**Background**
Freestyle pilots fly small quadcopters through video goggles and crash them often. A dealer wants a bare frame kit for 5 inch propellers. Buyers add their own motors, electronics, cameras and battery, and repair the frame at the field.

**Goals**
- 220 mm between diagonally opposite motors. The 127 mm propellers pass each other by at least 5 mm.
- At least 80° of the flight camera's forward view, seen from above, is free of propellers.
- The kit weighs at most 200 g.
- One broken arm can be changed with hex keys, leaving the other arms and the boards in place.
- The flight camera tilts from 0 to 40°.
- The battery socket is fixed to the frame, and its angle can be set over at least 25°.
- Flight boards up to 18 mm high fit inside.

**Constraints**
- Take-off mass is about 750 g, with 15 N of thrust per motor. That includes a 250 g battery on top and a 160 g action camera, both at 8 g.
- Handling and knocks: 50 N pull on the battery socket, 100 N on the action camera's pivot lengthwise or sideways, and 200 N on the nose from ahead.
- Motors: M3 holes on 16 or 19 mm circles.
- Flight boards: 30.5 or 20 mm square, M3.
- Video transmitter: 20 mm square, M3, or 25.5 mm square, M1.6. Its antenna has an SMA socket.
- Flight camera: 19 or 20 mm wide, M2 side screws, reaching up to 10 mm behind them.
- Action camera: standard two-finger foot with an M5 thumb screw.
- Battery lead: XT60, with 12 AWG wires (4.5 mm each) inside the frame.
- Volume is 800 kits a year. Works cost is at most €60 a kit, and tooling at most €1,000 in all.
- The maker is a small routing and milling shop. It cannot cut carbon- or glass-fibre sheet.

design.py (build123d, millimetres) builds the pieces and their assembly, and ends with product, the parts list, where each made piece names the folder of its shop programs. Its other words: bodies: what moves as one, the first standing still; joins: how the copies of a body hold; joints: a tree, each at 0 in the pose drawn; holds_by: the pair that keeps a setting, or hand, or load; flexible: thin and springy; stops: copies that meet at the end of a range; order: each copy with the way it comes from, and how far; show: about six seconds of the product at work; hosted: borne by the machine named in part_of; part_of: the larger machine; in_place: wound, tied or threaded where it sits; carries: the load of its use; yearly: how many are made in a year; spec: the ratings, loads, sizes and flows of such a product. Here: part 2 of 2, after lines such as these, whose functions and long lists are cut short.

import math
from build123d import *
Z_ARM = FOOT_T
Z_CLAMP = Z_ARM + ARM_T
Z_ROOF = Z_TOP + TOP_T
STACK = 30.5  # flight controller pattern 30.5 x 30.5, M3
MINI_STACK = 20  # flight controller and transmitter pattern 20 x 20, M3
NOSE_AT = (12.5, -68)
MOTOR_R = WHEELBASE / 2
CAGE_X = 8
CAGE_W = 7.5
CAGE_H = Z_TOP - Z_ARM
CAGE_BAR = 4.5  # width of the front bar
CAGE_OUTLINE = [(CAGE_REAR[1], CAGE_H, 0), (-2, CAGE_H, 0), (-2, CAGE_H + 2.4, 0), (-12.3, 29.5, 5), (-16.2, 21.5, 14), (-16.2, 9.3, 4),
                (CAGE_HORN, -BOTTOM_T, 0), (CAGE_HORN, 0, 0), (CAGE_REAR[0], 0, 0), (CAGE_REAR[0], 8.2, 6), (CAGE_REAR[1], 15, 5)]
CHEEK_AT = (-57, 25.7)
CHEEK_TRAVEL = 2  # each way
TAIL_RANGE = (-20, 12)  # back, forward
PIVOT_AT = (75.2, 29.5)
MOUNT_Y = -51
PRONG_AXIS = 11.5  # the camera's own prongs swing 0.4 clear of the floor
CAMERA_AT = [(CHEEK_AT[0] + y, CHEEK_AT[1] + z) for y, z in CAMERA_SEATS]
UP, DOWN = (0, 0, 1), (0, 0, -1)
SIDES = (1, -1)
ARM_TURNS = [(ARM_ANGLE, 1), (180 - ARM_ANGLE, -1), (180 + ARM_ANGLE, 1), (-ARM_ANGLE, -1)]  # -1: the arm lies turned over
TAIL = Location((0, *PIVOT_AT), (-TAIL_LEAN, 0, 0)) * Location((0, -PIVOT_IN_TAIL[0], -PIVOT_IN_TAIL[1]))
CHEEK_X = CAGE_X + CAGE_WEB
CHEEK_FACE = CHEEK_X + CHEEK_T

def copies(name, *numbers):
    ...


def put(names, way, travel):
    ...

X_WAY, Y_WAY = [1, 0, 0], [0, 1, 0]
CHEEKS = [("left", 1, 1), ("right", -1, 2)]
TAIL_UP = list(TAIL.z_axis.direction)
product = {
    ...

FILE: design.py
    "bodies": {
        "frame": [],
        "tail": copies("Plug pin", 1, 2) + copies("Cap screw", 1, 2) + ["Left tail bracket-1", "Right tail bracket-1", "Tail cap-1", "Plug housing-1", "Antenna grommet-1"],
        "left cheek": ["Camera cheek-1", "Camera screw-2", "Camera grommet-2"],
        "right cheek": ["Camera cheek-2", "Camera screw-4", "Camera grommet-4"],
        "left camera pivot": ["Camera screw-1", "Camera grommet-1"],
        "right camera pivot": ["Camera screw-3", "Camera grommet-3"],
    },
    "joins": [
        *[[nut, "Clamping plate-1", "press"] for nut in copies("Press nut", 1, 2, 3, 4)],
        *[[insert, "Action camera mount-1", "press"] for insert in copies("Insert", 1, 2, 3, 4)],  # melted in on their knurls
        ["Mount nut-1", "Action camera mount-1", "press"],
        *[[f"Landing pad-{n}", f"Arm-{n}", "glue"] for n in (1, 2, 3, 4)],  # self-adhesive, like the battery pad
        *[[f"Camera grommet-{n}", f"Camera cheek-{n // 2}", "snap"] for n in (2, 4)],
        *[[f"Camera screw-{n}", f"Camera grommet-{n}", "press"] for n in (1, 2, 3, 4)],
        *[[pin, "Plug housing-1", "press"] for pin in copies("Plug pin", 1, 2)],  # as sold
        *[[strap, "Battery pad-1", "tie"] for strap in copies("Strap", 1, 2)],  # round pad and top plate together, drawn tight only over a battery
        ["Battery pad-1", "Top plate-1", "glue"],
        ["Antenna grommet-1", "Tail cap-1", "snap"],
    ],
    "joints": [
        {"name": "tail tilt", "type": "hinge", "on": "frame", "moves": "tail", "at": [0, *PIVOT_AT], "axis": X_WAY, "range": list(TAIL_RANGE), "holds_by": ["Tail screw-2", "Left tail bracket-1"]},
        *[{"name": f"{side} cheek slide", "type": "slide", "on": "frame", "moves": f"{side} cheek", "at": [s * CHEEK_X, *CHEEK_AT], "axis": Y_WAY, "range": [-CHEEK_TRAVEL, CHEEK_TRAVEL],
           "holds_by": [f"Clamp screw-{2 * n - 1}", f"Camera cheek-{n}"]} for side, s, n in CHEEKS],
        # The buyer's camera ties both sides together and tilts 0 to 45 degrees, held by the squeezed grommets; without it each side moves alone and turns all round
        *[{"name": f"{side} camera tilt", "type": "hinge", "on": f"{side} cheek", "moves": f"{side} camera pivot", "at": [s * CHEEK_FACE, *CAMERA_AT[0]], "axis": X_WAY,
           "holds_by": [f"Camera grommet-{2 * n - 1}", f"Camera cheek-{n}"]} for side, s, n in CHEEKS],
    ],
    "stops": [
        *[{"joint": "tail tilt", "at": end, "between": ["Left tail bracket-1", "Tail screw-2"]} for end in TAIL_RANGE],
        *[{"joint": f"{side} cheek slide", "at": end * CHEEK_TRAVEL, "between": [f"Camera cheek-{n}", f"Clamp screw-{2 * n - 1}"]} for side, s, n in CHEEKS for end in SIDES],
    ],
    # The kit is sold without motors, boards or leads: the plug's two solder cups wait for the buyer's 12 AWG pair (4 to 6 cells, 30 A, 60 A in bursts),
    # which runs forward between the posts, through a tie on the deck and between the rails to the speed controller.
    "order": [
        # The bottom plate lies on the heads of the arm screws, which are the pilots for arms and deck.
        {"put": ["Bottom plate-1"]},
        put(copies("Arm screw", 1, 2, 3, 4), DOWN, 20),
        put(["Centre key-1"], UP, 10),
        put(copies("Arm", 1, 2, 3, 4), UP, 15),
        {"group": "deck", "steps": [
            {"put": ["Clamping plate-1"]},
            put(copies("Press nut", 1, 2, 3, 4), UP, 5),
            put(copies("Transmitter rail", 1, 2), UP, 5),
            put(copies("Rail screw", 1, 2, 3, 4), DOWN, 10),
        ]},
        put(["@deck"], UP, 10),
        put(copies("Standoff", 1, 2, 3, 4), UP, 25),
        put(copies("Board screw", 1, 2, 3, 4), DOWN, 35),
        # Board and arm screws are left finger-tight until the wedges have been drawn up, to 0.6 N m.
        *[step for side, s, n in CHEEKS for step in (put([f"Wedge-{n}"], (s, 0, 0), 15), put([f"Wedge screw-{n}"], (s, 0, 0), 20))],
        *[step for side, s, n in CHEEKS for step in (
            {"group": f"{side} cage", "steps": [
                {"put": [f"Camera cheek-{n}"]},
                put(copies("Camera grommet", 2 * n - 1, 2 * n), (s, 0, 0), 8),
                put([f"{side.title()} cage-1"], (-s, 0, 0), 15),
                put(copies("Clamp screw", 2 * n - 1, 2 * n), (s, 0, 0), 10),
                put(copies("Camera screw", 2 * n - 1, 2 * n), (s, 0, 0), 10),
            ]},
            put([f"@{side} cage"], UP, 40))],
        put(copies("Deck screw", 3, 4), DOWN, 10),
        # Each post is clamped to its bracket first, so that the finished tail clocks both posts on the deck.
        *[{"group": f"{side} tail side", "steps": [
            {"put": [f"{side.title()} post-1"]},
            put([f"{side.title()} tail bracket-1"], (s, 0, 0), 10),
            put(copies("Tail screw", 2 * n - 1, 2 * n), (s, 0, 0), 10),
        ]} for side, s, n in CHEEKS],
        {"group": "tail", "steps": [
            {"put": ["Plug housing-1"] + copies("Plug pin", 1, 2)},
            *[put([f"@{side} tail side"], (s, 0, 0), 10) for side, s, n in CHEEKS],
            put(["Tail cap-1"], TAIL_UP, 10),
            put(copies("Cap screw", 1, 2), TAIL_UP, 10),
            put(["Antenna grommet-1"], TAIL_UP, 10),
        ]},
        put(["@tail"], UP, 20),
        put(copies("Deck screw", 1, 2), DOWN, 10),
        {"group": "roof", "steps": [
            {"put": ["Action camera mount-1"]},
            put(["Mount nut-1"], X_WAY, 6),
            put(copies("Insert", 1, 2, 3, 4), DOWN, 6),
            put(["Top plate-1"], DOWN, 6),
            put(copies("Mount screw", 1, 2, 3, 4), DOWN, 10),
        ]},
        put(["@roof"], UP, 15),
        put(copies("Standoff screw", 1, 2, 3, 4), UP, 10),
        put(copies("Top screw", 1, 2, 3, 4, 5, 6), UP, 10),
        put(["Battery pad-1"], UP, 10),
        put(copies("Landing pad", 1, 2, 3, 4), DOWN, 10),
        *[{"put": [f"Strap-{n}", f"Strap tab-{n}", f"Strap buckle-{n}"], "in_place": "threaded"} for n in (1, 2)],
    ],
    "show": [
        {"move": {"tail tilt": TAIL_RANGE[0]}, "seconds": 1.2},
        {"move": {"tail tilt": TAIL_RANGE[1]}, "seconds": 1.2},
        {"move": {"tail tilt": 0, "left cheek slide": -CHEEK_TRAVEL, "right cheek slide": -CHEEK_TRAVEL}, "seconds": 1},
        {"move": {"left cheek slide": CHEEK_TRAVEL, "right cheek slide": CHEEK_TRAVEL}, "seconds": 1},
        {"move": {"left camera tilt": -45, "right camera tilt": -45}, "seconds": 0.8},
        {"move": {"left cheek slide": 0, "right cheek slide": 0, "left camera tilt": 0, "right camera tilt": 0}, "seconds": 0.8},
    ],
    # A 250 g battery and a 160 g action camera, at the 8 g of full throttle.
    "carries": [{"on": ["Battery pad-1"], "newtons": 20}, {"on": ["Action camera mount-1"], "newtons": 13}],
    "spec": {
        "grams": 168.4,
        "mates": [["Clamping plate-1", f"holes {STACK}"], ["Clamping plate-1", f"holes {MINI_STACK}"]],
        # Full thrust of a 2306 motor on each arm, a pull on the battery plug, a hand on the camera mount and a knock on the nose.
        "loads": [*[{"on": f"Arm-{n}", "newtons": 15, "way": list(UP), "at": [MOTOR_R * math.cos(math.radians(a)), MOTOR_R * math.sin(math.radians(a)), Z_CLAMP]} for n, (a, s) in enumerate(ARM_TURNS, 1)],
                  {"on": "Plug housing-1", "newtons": 50, "way": TAIL_UP, "at": list(TAIL.position)},
                  *[{"on": "Action camera mount-1", "newtons": 100, "way": way, "at": [0, MOUNT_Y, Z_ROOF + PRONG_AXIS]} for way in (Y_WAY, X_WAY)],
                  {"on": "Left cage-1", "newtons": 200, "way": Y_WAY, "at": [CAGE_X + CAGE_W - CAGE_BAR / 2, NOSE_AT[1] + min(c[0] for c in CAGE_OUTLINE), Z_ARM + CAGE_H / 2]}],
    },
}
